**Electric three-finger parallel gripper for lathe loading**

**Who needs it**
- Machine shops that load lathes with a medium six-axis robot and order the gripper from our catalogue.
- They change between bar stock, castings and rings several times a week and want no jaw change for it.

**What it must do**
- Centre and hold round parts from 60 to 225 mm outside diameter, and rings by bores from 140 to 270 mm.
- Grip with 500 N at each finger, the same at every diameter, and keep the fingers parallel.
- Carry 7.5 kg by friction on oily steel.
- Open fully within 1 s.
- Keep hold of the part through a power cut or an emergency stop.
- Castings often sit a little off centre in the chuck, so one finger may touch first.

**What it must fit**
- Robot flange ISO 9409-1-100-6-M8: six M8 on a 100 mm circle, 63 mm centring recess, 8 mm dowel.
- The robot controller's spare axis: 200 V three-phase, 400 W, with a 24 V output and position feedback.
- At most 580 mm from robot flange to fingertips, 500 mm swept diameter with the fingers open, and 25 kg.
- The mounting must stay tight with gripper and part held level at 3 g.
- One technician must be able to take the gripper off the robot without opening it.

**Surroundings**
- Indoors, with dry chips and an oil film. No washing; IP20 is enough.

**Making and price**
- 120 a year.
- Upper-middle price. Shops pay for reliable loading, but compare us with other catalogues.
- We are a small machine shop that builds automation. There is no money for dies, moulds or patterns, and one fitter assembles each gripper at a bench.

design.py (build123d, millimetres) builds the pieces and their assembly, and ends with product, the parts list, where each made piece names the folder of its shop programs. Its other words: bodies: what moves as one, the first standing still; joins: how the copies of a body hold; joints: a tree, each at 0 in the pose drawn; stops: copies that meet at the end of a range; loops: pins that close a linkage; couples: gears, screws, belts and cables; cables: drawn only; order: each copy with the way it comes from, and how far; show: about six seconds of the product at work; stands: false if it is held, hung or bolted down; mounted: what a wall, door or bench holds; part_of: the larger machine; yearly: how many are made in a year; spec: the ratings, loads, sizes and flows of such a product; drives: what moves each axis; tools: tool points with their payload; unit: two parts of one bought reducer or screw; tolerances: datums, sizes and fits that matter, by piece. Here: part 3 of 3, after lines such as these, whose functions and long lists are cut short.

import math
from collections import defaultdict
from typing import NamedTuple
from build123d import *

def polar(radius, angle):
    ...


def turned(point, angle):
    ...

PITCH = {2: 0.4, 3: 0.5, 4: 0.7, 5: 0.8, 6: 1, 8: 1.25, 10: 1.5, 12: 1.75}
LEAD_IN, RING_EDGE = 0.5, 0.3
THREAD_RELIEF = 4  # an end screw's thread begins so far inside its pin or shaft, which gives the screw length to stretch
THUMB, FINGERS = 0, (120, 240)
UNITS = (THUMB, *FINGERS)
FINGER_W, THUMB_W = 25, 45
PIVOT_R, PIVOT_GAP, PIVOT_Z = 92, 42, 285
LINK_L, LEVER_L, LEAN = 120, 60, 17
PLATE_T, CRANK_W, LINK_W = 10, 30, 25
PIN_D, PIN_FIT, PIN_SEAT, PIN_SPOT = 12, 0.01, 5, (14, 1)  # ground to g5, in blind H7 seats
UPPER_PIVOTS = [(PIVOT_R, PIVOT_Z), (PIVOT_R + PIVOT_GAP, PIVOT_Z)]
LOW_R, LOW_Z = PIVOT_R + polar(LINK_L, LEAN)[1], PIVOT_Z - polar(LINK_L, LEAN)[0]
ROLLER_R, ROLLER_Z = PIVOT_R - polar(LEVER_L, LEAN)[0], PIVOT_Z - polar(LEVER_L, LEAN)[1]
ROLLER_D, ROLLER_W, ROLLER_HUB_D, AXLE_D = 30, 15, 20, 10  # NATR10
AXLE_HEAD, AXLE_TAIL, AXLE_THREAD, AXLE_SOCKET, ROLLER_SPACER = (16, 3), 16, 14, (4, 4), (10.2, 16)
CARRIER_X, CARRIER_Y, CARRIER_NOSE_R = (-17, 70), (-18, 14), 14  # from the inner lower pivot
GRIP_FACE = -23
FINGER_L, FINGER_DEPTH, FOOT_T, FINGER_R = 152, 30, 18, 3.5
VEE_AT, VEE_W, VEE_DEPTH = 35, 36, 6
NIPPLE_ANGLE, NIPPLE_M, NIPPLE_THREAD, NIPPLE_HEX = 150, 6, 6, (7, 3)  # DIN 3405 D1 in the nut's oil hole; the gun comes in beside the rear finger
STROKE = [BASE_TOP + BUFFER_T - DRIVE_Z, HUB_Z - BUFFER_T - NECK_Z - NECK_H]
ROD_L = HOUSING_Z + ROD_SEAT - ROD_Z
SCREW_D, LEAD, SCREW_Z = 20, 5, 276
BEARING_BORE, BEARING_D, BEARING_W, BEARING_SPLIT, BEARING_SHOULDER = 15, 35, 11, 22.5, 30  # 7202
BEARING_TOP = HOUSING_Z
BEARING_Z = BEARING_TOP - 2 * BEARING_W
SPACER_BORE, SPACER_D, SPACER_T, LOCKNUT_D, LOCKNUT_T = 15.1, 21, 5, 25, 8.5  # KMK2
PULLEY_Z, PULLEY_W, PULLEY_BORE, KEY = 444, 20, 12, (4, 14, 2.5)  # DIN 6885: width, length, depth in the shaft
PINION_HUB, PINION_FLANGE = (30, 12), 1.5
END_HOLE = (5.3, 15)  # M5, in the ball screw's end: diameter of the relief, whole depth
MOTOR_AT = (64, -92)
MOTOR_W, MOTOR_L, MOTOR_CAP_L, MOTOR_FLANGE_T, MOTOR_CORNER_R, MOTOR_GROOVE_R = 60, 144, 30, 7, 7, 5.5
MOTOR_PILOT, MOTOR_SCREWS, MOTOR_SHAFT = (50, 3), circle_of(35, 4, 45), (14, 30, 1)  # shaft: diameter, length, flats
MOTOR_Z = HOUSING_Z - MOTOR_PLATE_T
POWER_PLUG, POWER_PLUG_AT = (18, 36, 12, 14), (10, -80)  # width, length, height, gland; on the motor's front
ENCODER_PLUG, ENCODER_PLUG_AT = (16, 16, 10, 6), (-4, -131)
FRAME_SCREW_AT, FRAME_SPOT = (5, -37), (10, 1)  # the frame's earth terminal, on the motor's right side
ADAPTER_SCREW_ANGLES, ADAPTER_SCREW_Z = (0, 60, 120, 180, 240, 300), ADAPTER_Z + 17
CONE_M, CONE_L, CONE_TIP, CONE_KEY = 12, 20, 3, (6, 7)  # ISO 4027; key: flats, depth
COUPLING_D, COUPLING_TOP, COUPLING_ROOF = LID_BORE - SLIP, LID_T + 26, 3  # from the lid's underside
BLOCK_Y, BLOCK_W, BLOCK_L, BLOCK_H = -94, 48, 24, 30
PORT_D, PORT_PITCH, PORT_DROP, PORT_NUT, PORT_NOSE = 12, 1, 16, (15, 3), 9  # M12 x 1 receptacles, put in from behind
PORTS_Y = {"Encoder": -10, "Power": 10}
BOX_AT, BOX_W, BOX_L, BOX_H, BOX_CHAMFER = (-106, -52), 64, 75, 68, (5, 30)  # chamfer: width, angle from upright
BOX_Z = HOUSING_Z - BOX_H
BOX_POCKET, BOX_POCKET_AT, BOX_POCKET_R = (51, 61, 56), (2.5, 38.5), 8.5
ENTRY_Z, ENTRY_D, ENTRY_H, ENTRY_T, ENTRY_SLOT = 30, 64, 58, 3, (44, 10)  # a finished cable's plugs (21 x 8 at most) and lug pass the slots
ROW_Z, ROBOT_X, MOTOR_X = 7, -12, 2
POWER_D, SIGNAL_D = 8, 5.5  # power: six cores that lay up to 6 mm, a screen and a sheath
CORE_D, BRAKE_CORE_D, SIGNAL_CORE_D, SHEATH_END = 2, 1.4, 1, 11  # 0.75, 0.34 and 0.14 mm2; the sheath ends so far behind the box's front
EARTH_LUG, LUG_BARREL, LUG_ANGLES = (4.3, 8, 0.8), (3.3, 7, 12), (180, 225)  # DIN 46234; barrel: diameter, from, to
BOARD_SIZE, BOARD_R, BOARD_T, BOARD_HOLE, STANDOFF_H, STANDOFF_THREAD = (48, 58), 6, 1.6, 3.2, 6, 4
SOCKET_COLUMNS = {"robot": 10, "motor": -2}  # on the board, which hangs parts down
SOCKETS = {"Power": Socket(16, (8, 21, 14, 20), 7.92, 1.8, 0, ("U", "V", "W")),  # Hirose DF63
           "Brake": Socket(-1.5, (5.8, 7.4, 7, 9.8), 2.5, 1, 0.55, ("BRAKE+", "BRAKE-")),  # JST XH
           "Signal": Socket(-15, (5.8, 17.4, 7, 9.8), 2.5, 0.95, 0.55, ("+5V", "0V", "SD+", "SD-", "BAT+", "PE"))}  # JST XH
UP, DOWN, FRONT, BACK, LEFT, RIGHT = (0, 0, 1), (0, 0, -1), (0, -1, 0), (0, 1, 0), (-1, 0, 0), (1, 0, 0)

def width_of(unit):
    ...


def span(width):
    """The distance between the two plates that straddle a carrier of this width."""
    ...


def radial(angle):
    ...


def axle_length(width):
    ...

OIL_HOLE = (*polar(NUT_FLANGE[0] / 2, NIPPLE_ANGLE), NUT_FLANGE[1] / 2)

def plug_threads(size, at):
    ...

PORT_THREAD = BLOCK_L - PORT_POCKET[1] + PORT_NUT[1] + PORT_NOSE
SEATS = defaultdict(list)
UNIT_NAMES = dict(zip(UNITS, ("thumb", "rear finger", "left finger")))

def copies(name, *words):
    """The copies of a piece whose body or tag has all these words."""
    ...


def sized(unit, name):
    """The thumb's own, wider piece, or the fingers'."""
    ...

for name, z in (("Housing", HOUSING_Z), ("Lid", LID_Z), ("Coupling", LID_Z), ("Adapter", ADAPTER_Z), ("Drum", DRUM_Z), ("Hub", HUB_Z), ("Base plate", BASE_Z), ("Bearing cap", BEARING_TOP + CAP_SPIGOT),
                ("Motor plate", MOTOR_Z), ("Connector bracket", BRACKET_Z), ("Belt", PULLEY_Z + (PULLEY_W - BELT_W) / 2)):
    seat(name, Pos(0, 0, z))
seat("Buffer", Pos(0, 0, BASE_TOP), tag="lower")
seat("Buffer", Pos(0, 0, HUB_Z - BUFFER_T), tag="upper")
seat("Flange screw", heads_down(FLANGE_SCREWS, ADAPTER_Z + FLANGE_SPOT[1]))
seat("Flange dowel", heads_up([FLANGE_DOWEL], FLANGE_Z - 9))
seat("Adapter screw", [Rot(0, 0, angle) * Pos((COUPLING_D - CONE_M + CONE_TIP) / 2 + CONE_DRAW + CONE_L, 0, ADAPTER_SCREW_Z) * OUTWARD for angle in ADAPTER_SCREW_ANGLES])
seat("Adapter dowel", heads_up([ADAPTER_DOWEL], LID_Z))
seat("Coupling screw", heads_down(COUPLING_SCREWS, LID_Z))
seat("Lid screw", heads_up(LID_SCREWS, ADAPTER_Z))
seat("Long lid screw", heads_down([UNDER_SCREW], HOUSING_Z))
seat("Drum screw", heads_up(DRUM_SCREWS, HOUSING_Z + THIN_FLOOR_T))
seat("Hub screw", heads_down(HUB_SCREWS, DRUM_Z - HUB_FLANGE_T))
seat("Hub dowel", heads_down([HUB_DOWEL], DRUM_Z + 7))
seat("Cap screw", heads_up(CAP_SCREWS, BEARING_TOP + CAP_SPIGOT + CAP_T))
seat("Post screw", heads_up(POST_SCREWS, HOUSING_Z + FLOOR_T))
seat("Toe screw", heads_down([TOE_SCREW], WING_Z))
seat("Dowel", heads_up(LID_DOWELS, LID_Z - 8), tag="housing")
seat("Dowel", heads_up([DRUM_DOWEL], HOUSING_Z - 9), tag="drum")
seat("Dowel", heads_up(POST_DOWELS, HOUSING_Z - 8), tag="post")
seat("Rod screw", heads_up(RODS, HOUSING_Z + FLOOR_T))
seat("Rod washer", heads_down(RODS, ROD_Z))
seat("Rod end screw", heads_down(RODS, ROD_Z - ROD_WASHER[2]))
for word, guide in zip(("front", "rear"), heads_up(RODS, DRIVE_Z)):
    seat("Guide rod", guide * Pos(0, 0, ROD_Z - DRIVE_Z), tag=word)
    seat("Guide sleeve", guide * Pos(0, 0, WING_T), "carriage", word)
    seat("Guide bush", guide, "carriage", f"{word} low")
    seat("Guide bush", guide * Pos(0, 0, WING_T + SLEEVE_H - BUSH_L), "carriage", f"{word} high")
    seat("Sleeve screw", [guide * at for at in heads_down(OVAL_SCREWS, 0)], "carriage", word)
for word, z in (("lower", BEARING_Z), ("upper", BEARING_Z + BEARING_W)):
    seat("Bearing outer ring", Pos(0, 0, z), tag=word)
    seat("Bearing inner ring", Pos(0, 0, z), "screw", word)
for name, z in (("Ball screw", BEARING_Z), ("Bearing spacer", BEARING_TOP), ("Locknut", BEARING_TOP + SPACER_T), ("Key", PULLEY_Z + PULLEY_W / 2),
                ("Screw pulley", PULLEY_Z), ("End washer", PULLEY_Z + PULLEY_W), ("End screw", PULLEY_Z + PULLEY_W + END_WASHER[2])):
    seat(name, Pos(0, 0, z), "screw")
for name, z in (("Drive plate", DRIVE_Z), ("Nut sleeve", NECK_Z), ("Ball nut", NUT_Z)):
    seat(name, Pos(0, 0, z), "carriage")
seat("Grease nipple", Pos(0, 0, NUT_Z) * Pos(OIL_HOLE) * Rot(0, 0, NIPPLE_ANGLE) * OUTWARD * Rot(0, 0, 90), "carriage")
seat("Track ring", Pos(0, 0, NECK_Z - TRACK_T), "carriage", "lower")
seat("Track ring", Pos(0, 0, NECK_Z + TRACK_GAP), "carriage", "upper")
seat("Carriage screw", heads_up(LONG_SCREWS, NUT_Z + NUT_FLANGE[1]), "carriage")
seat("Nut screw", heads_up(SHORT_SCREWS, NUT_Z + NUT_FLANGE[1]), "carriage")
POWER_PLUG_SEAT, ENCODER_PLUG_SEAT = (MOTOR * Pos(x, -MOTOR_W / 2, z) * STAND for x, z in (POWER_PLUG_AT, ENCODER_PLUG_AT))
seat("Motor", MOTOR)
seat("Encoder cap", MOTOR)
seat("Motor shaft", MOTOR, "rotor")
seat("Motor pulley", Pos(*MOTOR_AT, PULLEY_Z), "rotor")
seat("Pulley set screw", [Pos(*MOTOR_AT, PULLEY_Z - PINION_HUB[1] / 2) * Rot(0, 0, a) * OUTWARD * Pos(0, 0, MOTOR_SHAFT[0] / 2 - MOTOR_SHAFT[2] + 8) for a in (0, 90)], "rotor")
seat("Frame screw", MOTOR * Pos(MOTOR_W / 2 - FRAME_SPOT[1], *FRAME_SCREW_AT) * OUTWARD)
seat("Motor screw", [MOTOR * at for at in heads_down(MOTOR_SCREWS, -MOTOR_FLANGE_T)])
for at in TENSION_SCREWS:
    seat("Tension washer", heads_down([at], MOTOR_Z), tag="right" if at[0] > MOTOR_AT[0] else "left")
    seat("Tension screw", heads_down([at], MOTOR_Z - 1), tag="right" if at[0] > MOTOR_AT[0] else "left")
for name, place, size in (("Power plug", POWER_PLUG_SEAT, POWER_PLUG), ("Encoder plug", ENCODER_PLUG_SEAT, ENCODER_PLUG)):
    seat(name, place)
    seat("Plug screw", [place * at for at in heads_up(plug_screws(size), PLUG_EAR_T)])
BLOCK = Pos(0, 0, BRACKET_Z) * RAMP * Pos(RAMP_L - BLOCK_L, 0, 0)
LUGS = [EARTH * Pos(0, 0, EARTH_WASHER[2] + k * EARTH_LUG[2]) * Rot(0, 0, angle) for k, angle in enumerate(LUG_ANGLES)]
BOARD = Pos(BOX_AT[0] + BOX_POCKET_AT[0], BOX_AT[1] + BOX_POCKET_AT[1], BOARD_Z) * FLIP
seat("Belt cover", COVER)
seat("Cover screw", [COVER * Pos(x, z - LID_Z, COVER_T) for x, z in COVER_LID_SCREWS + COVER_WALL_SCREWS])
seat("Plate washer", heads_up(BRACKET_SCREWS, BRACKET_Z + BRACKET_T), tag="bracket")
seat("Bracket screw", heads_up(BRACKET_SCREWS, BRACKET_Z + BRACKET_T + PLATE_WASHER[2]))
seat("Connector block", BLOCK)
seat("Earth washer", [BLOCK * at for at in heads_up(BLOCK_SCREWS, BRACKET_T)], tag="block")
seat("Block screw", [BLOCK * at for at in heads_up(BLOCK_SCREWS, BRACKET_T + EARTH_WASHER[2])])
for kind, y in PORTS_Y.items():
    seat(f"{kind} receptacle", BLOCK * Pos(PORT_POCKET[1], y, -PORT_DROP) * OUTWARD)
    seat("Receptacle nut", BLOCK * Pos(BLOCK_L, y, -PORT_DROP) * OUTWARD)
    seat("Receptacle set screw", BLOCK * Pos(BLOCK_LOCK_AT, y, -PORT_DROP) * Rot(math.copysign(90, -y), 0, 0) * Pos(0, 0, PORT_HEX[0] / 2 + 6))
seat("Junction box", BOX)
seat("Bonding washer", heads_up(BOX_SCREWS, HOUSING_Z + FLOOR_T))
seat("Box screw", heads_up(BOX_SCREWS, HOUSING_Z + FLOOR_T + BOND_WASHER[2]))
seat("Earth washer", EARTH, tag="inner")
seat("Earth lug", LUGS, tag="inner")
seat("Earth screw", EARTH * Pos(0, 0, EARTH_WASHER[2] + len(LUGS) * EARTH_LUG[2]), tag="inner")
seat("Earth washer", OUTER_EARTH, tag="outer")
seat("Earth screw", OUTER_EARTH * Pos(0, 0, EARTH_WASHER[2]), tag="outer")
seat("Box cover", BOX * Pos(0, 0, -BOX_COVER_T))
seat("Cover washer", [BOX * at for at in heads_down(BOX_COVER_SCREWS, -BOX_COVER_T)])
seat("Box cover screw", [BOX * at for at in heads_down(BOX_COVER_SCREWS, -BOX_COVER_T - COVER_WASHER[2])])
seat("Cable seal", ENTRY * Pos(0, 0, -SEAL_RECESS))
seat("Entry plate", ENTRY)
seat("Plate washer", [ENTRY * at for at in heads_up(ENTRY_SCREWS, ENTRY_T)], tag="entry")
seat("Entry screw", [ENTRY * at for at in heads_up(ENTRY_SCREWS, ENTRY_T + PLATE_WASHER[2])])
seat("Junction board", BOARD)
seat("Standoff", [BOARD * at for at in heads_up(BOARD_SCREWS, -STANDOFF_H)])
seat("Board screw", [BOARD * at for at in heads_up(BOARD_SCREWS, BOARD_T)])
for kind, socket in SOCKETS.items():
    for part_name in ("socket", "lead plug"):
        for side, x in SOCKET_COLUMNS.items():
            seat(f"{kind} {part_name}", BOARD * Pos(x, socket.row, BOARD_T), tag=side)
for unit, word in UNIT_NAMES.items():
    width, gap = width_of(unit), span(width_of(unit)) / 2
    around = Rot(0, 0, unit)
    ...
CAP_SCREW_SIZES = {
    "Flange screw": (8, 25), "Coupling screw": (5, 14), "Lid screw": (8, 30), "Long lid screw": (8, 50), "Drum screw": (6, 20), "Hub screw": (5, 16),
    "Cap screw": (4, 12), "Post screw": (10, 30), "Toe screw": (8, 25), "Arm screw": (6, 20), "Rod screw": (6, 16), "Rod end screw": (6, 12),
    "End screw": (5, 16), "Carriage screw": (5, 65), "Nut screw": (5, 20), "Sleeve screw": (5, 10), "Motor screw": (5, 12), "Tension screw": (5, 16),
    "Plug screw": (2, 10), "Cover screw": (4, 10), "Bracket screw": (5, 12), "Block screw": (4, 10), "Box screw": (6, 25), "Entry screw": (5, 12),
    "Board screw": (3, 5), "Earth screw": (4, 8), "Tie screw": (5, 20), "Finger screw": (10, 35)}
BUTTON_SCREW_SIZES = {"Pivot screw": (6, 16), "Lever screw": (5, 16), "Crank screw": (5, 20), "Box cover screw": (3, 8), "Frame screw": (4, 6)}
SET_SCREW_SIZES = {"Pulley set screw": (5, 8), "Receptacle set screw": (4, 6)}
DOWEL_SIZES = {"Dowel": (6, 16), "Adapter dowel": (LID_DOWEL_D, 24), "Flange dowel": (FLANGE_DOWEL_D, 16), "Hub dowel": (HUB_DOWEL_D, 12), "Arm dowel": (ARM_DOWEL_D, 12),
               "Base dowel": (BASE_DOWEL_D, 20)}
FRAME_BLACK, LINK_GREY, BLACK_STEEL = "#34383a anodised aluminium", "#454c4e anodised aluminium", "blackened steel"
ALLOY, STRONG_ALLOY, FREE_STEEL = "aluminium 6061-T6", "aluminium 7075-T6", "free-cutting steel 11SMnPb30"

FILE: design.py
MADE = [
    (ALLOY, FRAME_BLACK, ["Housing", "Lid", "Drum", "Post", "Finger bracket", "Base plate", "Junction box"]),
    (ALLOY, "aluminium", ["Connector block"]),
    (STRONG_ALLOY, "aluminium", ["Hub"]),
    (STRONG_ALLOY, LINK_GREY, ["Nut sleeve", "Drive plate", "Crank plate", "Mirrored crank plate", "Link plate", "Carrier", "Thumb carrier", "Finger"]),
    ("steel C45", BLACK_STEEL, ["Adapter", "Bearing cap", "Bearing spacer"]),
    ("alloy steel 42CrMo4", BLACK_STEEL, ["Coupling", "Roller axle", "Thumb axle"]),
    (FREE_STEEL, BLACK_STEEL, ["Tie", "Thumb tie", "Roller spacer", "Thumb roller spacer", "Thumb cup spacer"]),
    (FREE_STEEL, "#7b8183 nickel", ["Guide sleeve"]),
    ("hardened shaft steel", "steel", ["Guide rod"]),
    ("bearing steel 100Cr6", "steel", ["Pivot pin", "Thumb pin"]),
    ("phosphor bronze", "tin", ["Thrust washer", "Small thrust washer"]),
    ("mild steel S235", "zinc steel", ["Motor plate", "Connector bracket", "Entry plate"]),
    ("aluminium 5052-H32", FRAME_BLACK, ["Belt cover"]),
    ("aluminium 5052-H32", "aluminium", ["Box cover"]),
    ("rubber NBR", "black rubber", ["Buffer", "Cable seal"]),
    ("FR4", "green plastic", ["Junction board"])]
BRIGHT_SCREWS = ["Pivot screw", "Lever screw", "Crank screw", "Long lid screw", "Hub screw", "Motor screw", "Tension screw", "Entry screw", "Bracket screw", "Board screw", "Box screw", "Earth screw",
                 "Box cover screw", "Frame screw"]


def thread(d, start, way, length, male=False, pitch=None):
    return {"male": male, "d": d, "pitch": pitch or PITCH[d], "from": list(start), "to": [p + w * length for p, w in zip(start, way)]}


def bought(name, finish, material, grams, *threads):
    return {"bought": name, "finish": finish, "material": material, "grams": grams, **({"threads": list(threads)} if threads else {})}


SERVO = "AC servo motor 200 V 400 W 3000 rpm, 60 mm frame, with 24 V power-off brake and multi-turn absolute encoder"
BALL_SCREW = "ball screw 20 x 5 with flanged nut SFI2005, ends machined"
BEARING = "angular-contact ball bearing 7202 B-2RS, 15 x 35 x 11, matched for a back-to-back pair"
ROLLER = "track roller NATR10-PP, 10 x 30 x 15"
POWER_PAIR = "connector Hirose DF63, 3 poles at 7.92 mm, 630 V 15 A, header and latching plug"
BRAKE_PAIR, SIGNAL_PAIR = (f"connector JST XH, {poles} poles, 3 A, header and plug" for poles in (2, 6))
RECEPTACLE_THREAD = thread(PORT_D, (0, 0, PORT_THREAD), DOWN, PORT_THREAD, male=True, pitch=PORT_PITCH)
BOUGHT = {
    "Motor": bought(SERVO, "#c3c6c2 paint", "aluminium", 1385, *(thread(2, at, BACK, 7) for at in plug_threads(POWER_PLUG, POWER_PLUG_AT)),
                    thread(4, (MOTOR_W / 2 - FRAME_SPOT[1], *FRAME_SCREW_AT), LEFT, 8)),
    "Encoder cap": bought(SERVO, "#5c605e plastic", "plastic", 150, *(thread(2, at, BACK, 7) for at in plug_threads(ENCODER_PLUG, ENCODER_PLUG_AT))),
    "Motor shaft": bought(SERVO, "steel", "steel", 165),
    "Power plug": bought("keyed angle plug for the servo's power and brake, 6 poles, 250 V 10 A", "#2c2e2e plastic", "plastic", 12),
    "Encoder plug": bought("keyed angle plug for the servo's encoder, 6 poles", "#2c2e2e plastic", "plastic", 5),
    "Motor pulley": bought("timing pulley HTD 16-5M-15, flanged, bore 14", "steel", "steel", 85,
                           *(thread(5, (x * MOTOR_SHAFT[0] / 2, y * MOTOR_SHAFT[0] / 2, -PINION_HUB[1] / 2), (x, y, 0), (PINION_HUB[0] - MOTOR_SHAFT[0]) / 2) for x, y in ((1, 0), (0, 1)))),
    "Screw pulley": bought("timing pulley HTD 48-5M-15, bore 12 with keyway", "aluminium", "aluminium", 215),
    "Belt": bought("toothed belt HTD 390-5M-15", "black rubber", "rubber", 24),
    "Ball screw": bought(BALL_SCREW, "steel", "steel", 380, thread(BEARING_BORE, (0, 0, PULLEY_Z - BEARING_Z), DOWN, PULLEY_Z - BEARING_TOP - 1, male=True, pitch=1),
                         thread(5, (0, 0, PULLEY_Z + PULLEY_W - LEAD_IN - THREAD_RELIEF - BEARING_Z), DOWN, END_HOLE[1] - THREAD_RELIEF)),
    "Ball nut": bought(BALL_SCREW, "steel", "steel", 330, thread(NIPPLE_M, OIL_HOLE, radial(NIPPLE_ANGLE + 180), NIPPLE_THREAD + 2)),
    "Grease nipple": bought("funnel grease nipple DIN 3405 D1, M6 x 1", "zinc steel", "steel", 2, thread(NIPPLE_M, (0, 0, 0), DOWN, NIPPLE_THREAD, male=True)),
    "Adapter screw": bought("cone-point set screw ISO 4027 M12x20, 45H", BLACK_STEEL, "steel", 12, thread(CONE_M, (0, 0, 0), DOWN, CONE_L - (CONE_M - CONE_TIP) / 2, male=True)),
    "Locknut": bought("shaft nut KMK2 with locking insert, M15 x 1", "steel", "steel", 18, thread(BEARING_BORE, (0, 0, 0), UP, LOCKNUT_T, pitch=1)),
    "Key": bought("parallel key DIN 6885 A 4 x 4 x 14", "steel", "steel", 2),
    "Bearing inner ring": bought(BEARING, "steel", "steel", 17),
    "Bearing outer ring": bought(BEARING, "steel", "steel", 28),
    "Track ring": bought("hardened and ground shaft washer WS81112, 60 x 85 x 4.75", "steel", "steel", 105),
    "Guide bush": bought("oiled sintered bronze bush ISO 2795, 12 x 15 x 20", "bronze", "bronze", 9),
    "Needle bearing": bought("drawn-cup needle bearing HK1214-2RS, 12 x 16 x 14, sealed and greased", "steel", "steel", 8),
    "Roller hub": bought(ROLLER, "steel", "steel", 22),
    "Roller": bought(ROLLER, "steel", "steel", 42),
    "Axle washer": bought("hardened washer DIN 6340, 10.5 x 28 x 4", "steel", "steel", 16),
    "Axle nut": {"bought": "ISO7040 M10", "finish": BLACK_STEEL},
    "End washer": bought("large washer ISO 7094, 5.5 x 18 x 2", "zinc steel", "steel", 4),
    "Rod washer": bought("large washer ISO 7093, 6.4 x 18", "zinc steel", "steel", 3),
    "Tension washer": {"bought": "ISO7089 M5"},
    "Bonding washer": bought("serrated washer DIN 6798 A, 6.4 x 11", "zinc steel", "steel", 0.4),
    "Earth washer": bought("serrated washer DIN 6798 A, 4.3 x 8", "zinc steel", "steel", 0.2),
    "Plate washer": bought("serrated washer DIN 6798 A, 5.3 x 10", "zinc steel", "steel", 0.2),
    "Cover washer": bought("serrated washer DIN 6798 A, 3.2 x 6", "zinc steel", "steel", 0.05),
    "Earth lug": bought("crimped ring terminal DIN 46234 4-1, for the earth core", "tin", "copper", 0.6),
    "Power receptacle": bought("M-coded rear-mount receptacle M12 x 1, moulded onto its cable, 5 poles and earth on the shell, 630 V 8 A", "nickel", "brass", 20, RECEPTACLE_THREAD),
    "Encoder receptacle": bought("keyed, shielded rear-mount receptacle M12 x 1, moulded onto its cable, 8 poles, 30 V 2 A", "nickel", "brass", 20, RECEPTACLE_THREAD),
    "Receptacle nut": bought("flat panel nut M12 x 1, 15 across flats", "nickel", "brass", 2, thread(PORT_D, (0, 0, 0), UP, PORT_NUT[1], pitch=PORT_PITCH)),
    "Standoff": bought("hexagon spacer M3 x 6, male and female", "brass", "brass", 1, thread(3, (0, 0, 0), DOWN, 6, male=True), thread(3, (0, 0, STANDOFF_H), DOWN, STANDOFF_THREAD)),
    "Power socket": bought(POWER_PAIR, "white plastic", "plastic", 2),
    "Power lead plug": bought(POWER_PAIR, "white plastic", "plastic", 2),
    "Brake socket": bought(BRAKE_PAIR, "white plastic", "plastic", 0.3),
    "Brake lead plug": bought(BRAKE_PAIR, "white plastic", "plastic", 0.3),
    "Signal socket": bought(SIGNAL_PAIR, "white plastic", "plastic", 1),
    "Signal lead plug": bought(SIGNAL_PAIR, "white plastic", "plastic", 1)}

PIECES = {name: {"folder": name.lower().replace(" ", "_"), "material": material, "finish": finish} for material, finish, names in MADE for name in names} | BOUGHT
for standard, sizes in (("ISO4762", CAP_SCREW_SIZES), ("ISO7380", BUTTON_SCREW_SIZES), ("ISO4026", SET_SCREW_SIZES)):
    for name, (m, length) in sizes.items():
        PIECES[name] = {"bought": f"{standard} M{m}x{length}", "finish": "zinc steel" if name in BRIGHT_SCREWS else BLACK_STEEL}
PIECES |= {name: {"bought": f"ISO2338 {d}x{length}"} for name, (d, length) in DOWEL_SIZES.items()}
PIECES["Flange screw"]["hosted"] = True
for name, width in (("Roller axle", FINGER_W), ("Thumb axle", THUMB_W)):
    PIECES[name]["threads"] = [thread(AXLE_D, (0, 0, axle_length(width)), DOWN, AXLE_THREAD, male=True)]

BODIES = defaultdict(list, frame=[])
for name, places in SEATS.items():
    for k, (_, body, _) in enumerate(places, 1):
        BODIES[body].append(f"{name}-{k}")


def one(name, *words):
    return copies(name, *words)[0]


def joined(small, large, how="press"):
    return [[copy, large, how] for copy in small]

JOINS = [
    *joined(copies("Adapter dowel"), one("Lid")), *joined(copies("Dowel", "housing"), one("Housing")), *joined(copies("Dowel", "drum") + copies("Hub dowel"), one("Drum")),
    *joined(copies("Dowel", "post"), one("Post")), *joined(copies("Flange dowel"), one("Adapter")), *joined(copies("Base dowel"), one("Base plate")),
    *joined(copies("Buffer", "upper"), one("Hub"), "glue"), *joined(copies("Buffer", "lower"), one("Base plate"), "glue"),
    *joined(copies("Track ring", "lower"), one("Drive plate")), *joined(copies("Track ring", "upper"), one("Nut sleeve")),
    *joined([copy for kind in SOCKETS for copy in copies(f"{kind} socket")], one("Junction board"), "solder")]
for word in ("front", "rear"):
    JOINS += joined(copies("Guide bush", word), one("Guide sleeve", word))

# ---- Joints: the carriage's stroke is the one driven axis, and all else follows it
JOINTS = [
    {"name": "stroke", "type": "slide", "on": "frame", "moves": "carriage", "at": [0, 0, ROLLER_Z], "axis": UP, "range": STROKE},
    {"name": "screw", "type": "hinge", "on": "frame", "moves": "screw", "at": [0, 0, BEARING_Z + BEARING_W], "axis": UP},
    {"name": "rotor", "type": "hinge", "on": "frame", "moves": "rotor", "at": [*MOTOR_AT, MOTOR_Z], "axis": UP}]
LOOPS = []
for unit, word in UNIT_NAMES.items():
    across = turned(FRONT, unit)
    for moves, on, (radius, z) in (("crank", "frame", UPPER_PIVOTS[0]), ("link", "frame", UPPER_PIVOTS[1]), ("carrier", f"{word} crank", (LOW_R, LOW_Z)), ("roller", f"{word} crank", (ROLLER_R, ROLLER_Z))):
        JOINTS.append({"name": f"{word} {moves}", "type": "hinge", "on": on, "moves": f"{word} {moves}", "at": turned((radius, 0, z), unit), "axis": across})
    LOOPS += [{"between": [f"{word} link", f"{word} carrier"], "at": turned((LOW_R + PIVOT_GAP, 0, LOW_Z), unit), "axis": across},
              {"between": ["carriage", f"{word} roller"], "type": "slot", "at": turned((ROLLER_R, 0, ROLLER_Z), unit), "axis": across, "along": turned((1, 0, 0), unit)}]
    holder = one("Post" if unit == THUMB else "Finger bracket", word)
    JOINS += joined(copies("Needle bearing", word, "upper"), holder) + joined(copies("Arm dowel", word) + copies("Base dowel", word), holder)
    JOINS += joined(copies("Needle bearing", word, "lower") + copies("Dowel", word), one(sized(unit, "Carrier"), word))


# ---- Order of assembly
def put(items, way=None, travel=None, path=None):
    step = {"put": [items] if isinstance(items, str) else items}
    return step | ({"path": [list(move) for move in path]} if path else {"from": list(way), "travel": travel} if way else {})


def fit(name, way, travel, *words):
    return put(copies(name, *words), way, travel)


def group(name, *steps):
    return {"group": name, "steps": list(steps)}


def times(way, length):
    return [length * w for w in way]


def axis_of(place, way=UP):
    return tuple((Location((0, 0, 0), place.orientation) * Pos(*way)).position)


def needle_steps(unit, word, height):
    near, far = turned(FRONT, unit), turned(BACK, unit)
    spacers = [fit("Thumb cup spacer", near, THUMB_W, height)] if unit == THUMB else []
    return [fit("Needle bearing", far, 15, word, f"{height} far"), *spacers, fit("Needle bearing", near, 15, word, f"{height} near")]


def frame_steps(unit, word):
    needles = needle_steps(unit, word, "upper")
    if unit == THUMB:
        return [group("post", put(one("Post")), *needles, fit("Dowel", UP, 12, "post")),
                put("@post", path=[times(DOWN, 10), (150, 0, 0)]), fit("Post screw", UP, 35),
                group("base", put(one("Base plate")), fit("Buffer", UP, 10, "lower")), put("@base", DOWN, 30)]
    return [group(f"{word} bracket", put(one("Finger bracket", word)), *needles, fit("Arm dowel", UP, 10, word)),
            put(f"@{word} bracket", path=[times(DOWN, 9), turned((150, 0, 0), unit)]), fit("Arm screw", DOWN, 25, word, "lap")]


def linkage_steps(unit, word):
    near, far, out = turned(FRONT, unit), turned(BACK, unit), turned((150, 0, 0), unit)
    through = span(width_of(unit)) + 2 * PIN_SEAT + 2
    pin, tie, spacer = (sized(unit, name) for name in ("Pivot pin", "Tie", "Roller spacer"))

    def washers(*words):
        return copies("Thrust washer", word, *words) + copies("Small thrust washer", word, *words)

    def tie_screws(*words):
        return [copy for name in ("Tie screw", "Lever screw", "Crank screw") for copy in copies(name, word, *words)]

    steps = [put(washers("upper far"), far, 5)]
    for bar, plate in (("crank", "Mirrored crank plate"), ("link", "Link plate")):
        steps += [group(f"{word} {bar} half", put(one(plate, word, "far")), fit(pin, near, 10, word, bar), fit("Pivot screw", far, 20, word, bar, "far"),
                        fit(tie, near, 10, word, bar), put(tie_screws(bar, "far"), far, 25)),
                  put(f"@{word} {bar} half", path=[times(far, through), out])]
    return steps + [
        group(f"{word} carrier", put(one(sized(unit, "Carrier"), word)), *needle_steps(unit, word, "lower"), fit("Dowel", DOWN, 12, word), put(washers("lower far"), far, 5)),
        put(f"@{word} carrier", near, through), put(washers("near"), near, 15),
        fit(sized(unit, "Roller axle"), far, axle_length(width_of(unit)) + 5, word), fit(spacer, near, 90, word, "far"),
        put(copies("Roller hub", word) + copies("Roller", word), near, 80), fit(spacer, near, 60, word, "near"),
        put(copies("Crank plate", word) + copies("Link plate", word, "near"), path=[times(near, PLATE_T + AXLE_TAIL + 2), out]),
        put(copies("Pivot screw", word, "near") + tie_screws("near"), near, 25), fit("Axle washer", near, AXLE_TAIL + 2, word), fit("Axle nut", near, AXLE_TAIL - 2, word)]


def guide_steps(word, outward):
    return [group(f"{word} sleeve", put(one("Guide sleeve", word)), fit("Guide bush", DOWN, 25, word, "low"), fit("Guide bush", UP, 25, word, "high")),
            put(f"@{word} sleeve", path=[times(UP, 6), times(outward, 60)])]


ORDER = [
    put(one("Housing")), fit("Dowel", UP, 12, "housing"),
    group("drum", put(one("Drum")), fit("Dowel", UP, 12, "drum"), fit("Hub dowel", DOWN, 10), fit("Hub", DOWN, 15), fit("Hub screw", DOWN, 20), fit("Buffer", DOWN, 10, "upper")),
    put("@drum", DOWN, 20), fit("Drum screw", UP, 55),
    *(put(copies("Bearing outer ring", word) + copies("Bearing inner ring", word), UP, 65) for word in ("lower", "upper")), fit("Bearing cap", UP, 45), fit("Cap screw", UP, 50),
    group("nut sleeve", put(one("Nut sleeve")), fit("Track ring", DOWN, 45, "upper")), group("drive plate", put(one("Drive plate")), fit("Track ring", UP, 10, "lower")),
    group("carriage", put(copies("Ball screw") + copies("Ball nut")), fit("Grease nipple", radial(NIPPLE_ANGLE), 10), put("@nut sleeve", DOWN, 30), fit("Nut screw", UP, 60), put("@drive plate", DOWN, 15), fit("Carriage screw", UP, 100)),
    put("@carriage", DOWN, 135), fit("Bearing spacer", UP, 45), fit("Locknut", UP, 40), put(one("Key"), path=[(6, 0, 0), times(UP, 30)]), fit("Screw pulley", UP, 30),
    fit("End washer", UP, 10), fit("End screw", UP, 25),
    *(step for unit, word in UNIT_NAMES.items() for step in frame_steps(unit, word)),
    *(step for unit in (*FINGERS, THUMB) for step in linkage_steps(unit, UNIT_NAMES[unit])),
    *guide_steps("front", FRONT), *guide_steps("rear", BACK), fit("Guide rod", DOWN, ROD_L + 5), fit("Rod screw", UP, 45),
    # Base plate and sleeves have lain loose so far; now that the rods have lined them up, they are screwed down.
    fit("Toe screw", DOWN, 30), fit("Arm screw", DOWN, 25, "base"), fit("Sleeve screw", DOWN, 45), fit("Rod washer", DOWN, 10), fit("Rod end screw", DOWN, 15),
    # When the carriage runs freely from end to end, each arm and the base plate are reamed together and dowelled.
    fit("Base dowel", DOWN, 25),
    group("motor", put(copies("Motor") + copies("Encoder cap") + copies("Motor shaft")), fit("Motor plate", UP, 35), fit("Motor screw", DOWN, MOTOR_L + 10), fit("Motor pulley", UP, 25),
          fit("Frame screw", RIGHT, 10), *(put(copy, way, 12) for copy, way in zip(copies("Pulley set screw"), (RIGHT, BACK)))),
    put("@motor", path=[times(DOWN, 36), (60, -80, 0)]),
    {"put": copies("Belt"), "in_place": "wound"},  # the endless belt is slipped over both pulleys with the motor slid inward
    *(put(copies(name, side), path=[times(DOWN, 25), out]) for side, out in (("right", (100, 0, 0)), ("left", times(FRONT, 70))) for name in ("Tension washer", "Tension screw")),
    put(copies("Power plug") + copies("Encoder plug"), FRONT, 15), fit("Plug screw", FRONT, 15),
    group("board", put(one("Junction board")), *(put(copy, DOWN, 15) for kind in SOCKETS for copy in copies(f"{kind} socket"))),
    group("junction box", put(one("Junction box")), fit("Standoff", DOWN, 65), put("@board", DOWN, 60), fit("Board screw", DOWN, 60),
          fit("Earth washer", FRONT, 5, "outer"), fit("Earth screw", FRONT, 12, "outer")),
    put("@junction box", LEFT, 80), fit("Bonding washer", UP, 30), fit("Box screw", UP, 30),
    group("lid", put(one("Lid")), fit("Adapter dowel", UP, 20), fit("Coupling", DOWN, COUPLING_TOP + 5), fit("Coupling screw", DOWN, 20)),
    put("@lid", UP, 15), fit("Lid screw", UP, 35), fit("Long lid screw", DOWN, 55),
    group("connectors", put(one("Connector block")), put(copies("Power receptacle") + copies("Encoder receptacle"), axis_of(BLOCK, LEFT), BLOCK_L + PORT_THREAD),
          fit("Receptacle nut", axis_of(BLOCK, RIGHT), PORT_THREAD),
          *(put(copy, axis_of(place), 12) for copy, (place, _, _) in zip(copies("Receptacle set screw"), SEATS["Receptacle set screw"])),
          fit("Connector bracket", axis_of(BLOCK), 10), fit("Earth washer", axis_of(BLOCK), 5, "block"), fit("Block screw", axis_of(BLOCK), 15)),
    put("@connectors", path=[times(UP, 5), times(FRONT, 70)]), fit("Plate washer", UP, 5, "bracket"), fit("Bracket screw", UP, 15),
    # The four cables come finished and tested. Their inner plugs and lugs are passed through the slots of entry plate and box, and seated from the open underside;
    # then the slit seal is opened round the cables, and the plate is slid up them onto it.
    *(fit(f"{kind} lead plug", DOWN, BOX_POCKET[2]) for kind in SOCKETS),
    *(put(copy, path=[times(FRONT, 9), times(DOWN, 35)]) for name in ("Earth washer", "Earth lug", "Earth screw") for copy in copies(name, "inner")),
    fit("Cable seal", FRONT, 10), fit("Entry plate", FRONT, 10), fit("Plate washer", FRONT, 5, "entry"), fit("Entry screw", FRONT, 15),
    fit("Box cover", DOWN, 10), fit("Cover washer", DOWN, 5), fit("Box cover screw", DOWN, 10), fit("Belt cover", FRONT, 10), fit("Cover screw", FRONT, 15),
    fit("Finger", DOWN, 15), fit("Finger screw", DOWN, 40),
    # The adapter goes on the robot first, by its six flange screws, and the robot lowers it onto the finished hand. Mounting and taking off open nothing.
    group("adapter", put(one("Adapter")), fit("Flange dowel", UP, 12), fit("Flange screw", DOWN, 50)), put("@adapter", UP, COUPLING_TOP),
    *(put(copy, radial(angle), CONE_L + 10) for copy, angle in zip(copies("Adapter screw"), ADAPTER_SCREW_ANGLES))]


# ---- Cables
def cable(d, corners, finish="black rubber"):
    """A cable on the frame, led past these corners in bends of a little over three diameters."""
    points = [Vector(*corner) for corner in corners]
    ways = [(after - before).normalized() for before, after in zip(points, points[1:])]
    through = [(points[0], ways[0])]
    for corner, way_in, way_out in zip(points[1:], ways, ways[1:]):
        half, radius = math.radians(way_in.get_angle(way_out)) / 2, 3.2 * d
        middle = corner + (way_out - way_in).normalized() * radius * (1 / math.cos(half) - 1)
        through += [(corner - way_in * radius * math.tan(half), way_in), (middle, (way_in + way_out).normalized()), (corner + way_out * radius * math.tan(half), way_out)]
    through.append((points[-1], ways[-1]))
    return {"d": d, "finish": finish, "through": [["frame", list(point), list(way)] for point, way in through]}


def on_plug(kind, side, pole=None):
    """Where one core, or the whole cable, enters a plug on the board."""
    socket, column = SOCKETS[kind], SOCKET_COLUMNS[side]
    return (BOARD * Pos(*(socket.pin(column, pole) if pole else (column, socket.row)), BOARD_T + socket.size[3])).position


def into_box(kind, side, y_outside):
    """The corners from outside the entry plate, through the seal, to the end of the sheath."""
    x, z = BOX_AT[0] + (ROBOT_X if side == "robot" else MOTOR_X), BOX_Z + ENTRY_Z + (-ROW_Z if kind == "Power" else ROW_Z)
    return [(x, y, z) for y in (y_outside, BOX_AT[1] + SHEATH_END)]


def signal_cores(side):
    mouth = on_plug("Signal", side)
    return cable(SIGNAL_CORE_D, [into_box("Signal", side, 0)[-1], tuple(mouth - Vector(0, 0, 7)), tuple(mouth)], "grey plastic")


CORES = {  # its place round the cable, how far under its plug it turns up, and its colour
    "U": (0, 8, "red"), "V": (300, 12, "white"), "W": (240, 19, "black"), "BRAKE+": (120, 9, "yellow"), "BRAKE-": (60, 12, "yellow"), "PE": (180, None, "#7fa82c")}


def power_cores(side, lug):
    """From the end of a power cable's sheath, each core runs to its own pole. The earth core passes no plug: it ends in its lug on the earth screw."""
    end, wires = Vector(into_box("Power", side, 0)[-1]), []
    for pole, (angle, drop, colour) in CORES.items():
        kind, (x, z) = "Brake" if pole in SOCKETS["Brake"].poles else "Power", polar(CORE_D, angle)
        if pole == "PE":
            corner, mouth = ((lug * Pos(LUG_BARREL[2] + run, 0, EARTH_LUG[2] / 2 + LUG_BARREL[0] / 2)).position for run in (6 * CORE_D, 0))
        else:
            mouth = on_plug(kind, side, pole)
            corner = mouth - Vector(0, 0, drop)
        corners = [end + Vector(x, 0, z), corner, mouth]
        wires.append(cable(BRAKE_CORE_D if kind == "Brake" else CORE_D, [tuple(point) for point in corners], f"{colour} plastic"))
    return wires


def from_port(kind, run):
    return [tuple((BLOCK * Pos(x, PORTS_Y[kind], -PORT_DROP)).position) for x in (0, -run)]


def from_plug(place, size, z):
    gland = (place * Pos(0, size[1] / 2 + size[3], size[2] / 2)).position
    return [tuple(gland), (gland.X, gland.Y, z)]


LEAD_X, LEAD_Y = 28.5, -73  # the motor's leads pass between motor and front rod, then between that rod and the drum's flat
FINGER_FORCE, MOTOR_TORQUE, DRIVE_FORCE, PAYLOAD = 500, 1.27, 4000, 7.5
LINKAGE_EFFICIENCY = 0.95  # needle bearings and track rollers
GRIP_AT = (LOW_R + GRIP_FACE, 0, LOW_Z + CARRIER_Y[0] - FINGER_L + VEE_AT)

product = {
    "name": "Three-finger servo hand",
    "yearly": 120,
    "part_of": "six-axis robot",
    "stands": False,
    "mounted": copies("Adapter"),
    "pieces": PIECES,
    "bodies": dict(BODIES),
    "joins": JOINS,
    "tolerances": {"together": [["Finger bracket", "Base plate"]]},
    "joints": JOINTS,
    "loops": LOOPS,
    "couples": [{"follows": "screw", "drive": "stroke", "ratio": -360 / LEAD, "between": [one("Ball screw"), one("Ball nut")], "unit": True},
                {"follows": "rotor", "drive": "screw", "between": [one("Motor pulley"), one("Screw pulley")], "belt": one("Belt")}],
    "stops": [{"joint": "stroke", "at": STROKE[0], "between": [one("Drive plate"), one("Buffer", "lower")]},
              {"joint": "stroke", "at": STROKE[1], "between": [one("Nut sleeve"), one("Buffer", "upper")]}],
    # 1.27 N m (3.8 at peak) x 3 x 2 pi / 5 mm, at 85 % for belt and screw; 3000 rpm / 3 x 5 mm.
    # The amplifier's torque limit is set to the rated torque in every move, and the fingers meet the part at 10 mm/s with a fifth of the grip before it rises.
    # The brake opens again only under torque. A part is thus never carried on motor current, and a trip or power cut leaves its grip as it is, so long as the belt is whole.
    "drives": [{"joint": "stroke", "by": [one("Motor"), one("Motor shaft")], "rated": DRIVE_FORCE, "peak": 3 * DRIVE_FORCE, "speed": 83, "brake": True}],
    "tools": [{"on": one("Finger", "thumb"), "at": GRIP_AT, "payload_kg": PAYLOAD}],
    # The servo amplifier stands in the robot's cabinet; the hand's wiring ends at its two receptacles.
    # Motor: 200 V, three phases, 2.6 A (7.8 A at peak), from the amplifier; power cable, J1, J2, power lead (0.75 mm2 cores).
    # Brake: 24 V, 0.3 A, from the amplifier's brake output; two 0.34 mm2 cores of the same cable and lead, J5, J6. A two-way suppressor on the board lets it fall in fast.
    # Encoder: 5 V, 0.2 A and one serial pair, to the amplifier's feedback input; encoder cable, J3, J4, encoder lead.
    # Encoder's turn counter: 3.6 V from the robot's backup battery, on one more core of the encoder cable and lead.
    # Overload: the amplifier's electronic thermal relay guards the motor, and the cabinet's fuses guard the 200 V and the 24 V.
    # Earth: the earth cores and screens of power cable and power lead meet in ring lugs on the box's earth screw; the lead's core earths the motor's frame.
    # The power receptacle's earthed shell is clamped in the bare connector block. Serrated washers, on screws in masked threads, bond the block to bracket and lid,
    # and the box to its bare cover, its entry plate and the housing.
    # Stop: the robot's two-channel stop buttons cut the 24 V and then the amplifier's torque.
    "cables": [
        cable(POWER_D, [*from_port("Power", 17), (-41, -107, 428), *into_box("Power", "robot", -124)]),
        cable(SIGNAL_D, [*from_port("Encoder", 12), (-45, -88, 442), *into_box("Signal", "robot", -106)]),
        cable(POWER_D, [*from_plug(POWER_PLUG_SEAT, POWER_PLUG, 396), (LEAD_X - 2, -131, 409), (LEAD_X, LEAD_Y, 411), (-15, LEAD_Y, 414), (-55, -84, 420), *into_box("Power", "motor", -88)]),
        cable(SIGNAL_D, [*from_plug(ENCODER_PLUG_SEAT, ENCODER_PLUG, 378), (LEAD_X, -127, 400), (LEAD_X, LEAD_Y, 403), (-55, LEAD_Y, 408), *into_box("Signal", "motor", -74)]),
        *(wire for side, lug in zip(SOCKET_COLUMNS, LUGS) for wire in (*power_cores(side, lug), signal_cores(side)))],
    "order": ORDER,
    "show": [{"move": {"stroke": STROKE[0]}, "seconds": 0.8}, {"move": {"stroke": STROKE[1]}, "seconds": 2}, {"move": {"stroke": STROKE[0]}, "seconds": 2}, {"move": {"stroke": 0}, "seconds": 1.2}],
    "spec": {
        "grams": 20300,
        "mates": [[one("Adapter"), "PCD 100"]],
        "volts": 200, "watts": 400, "ip": 20,
        "work": [*({"drive": "stroke", "by": "motor", "out": f"{word} crank", "travel": 48, "newtons": FINGER_FORCE * LINK_L, "rated": DRIVE_FORCE} for word in UNIT_NAMES.values()),
                 {"drive": "rotor", "by": "motor", "out": "stroke", "newtons": len(UNITS) * FINGER_FORCE * LINK_L / LEVER_L / LINKAGE_EFFICIENCY, "rated": 1000 * MOTOR_TORQUE}],
        "loads": [{"on": one("Finger", word), "newtons": FINGER_FORCE, "way": turned((1, 0, 0), unit), "at": turned(GRIP_AT, unit)} for unit, word in UNIT_NAMES.items()]},
}
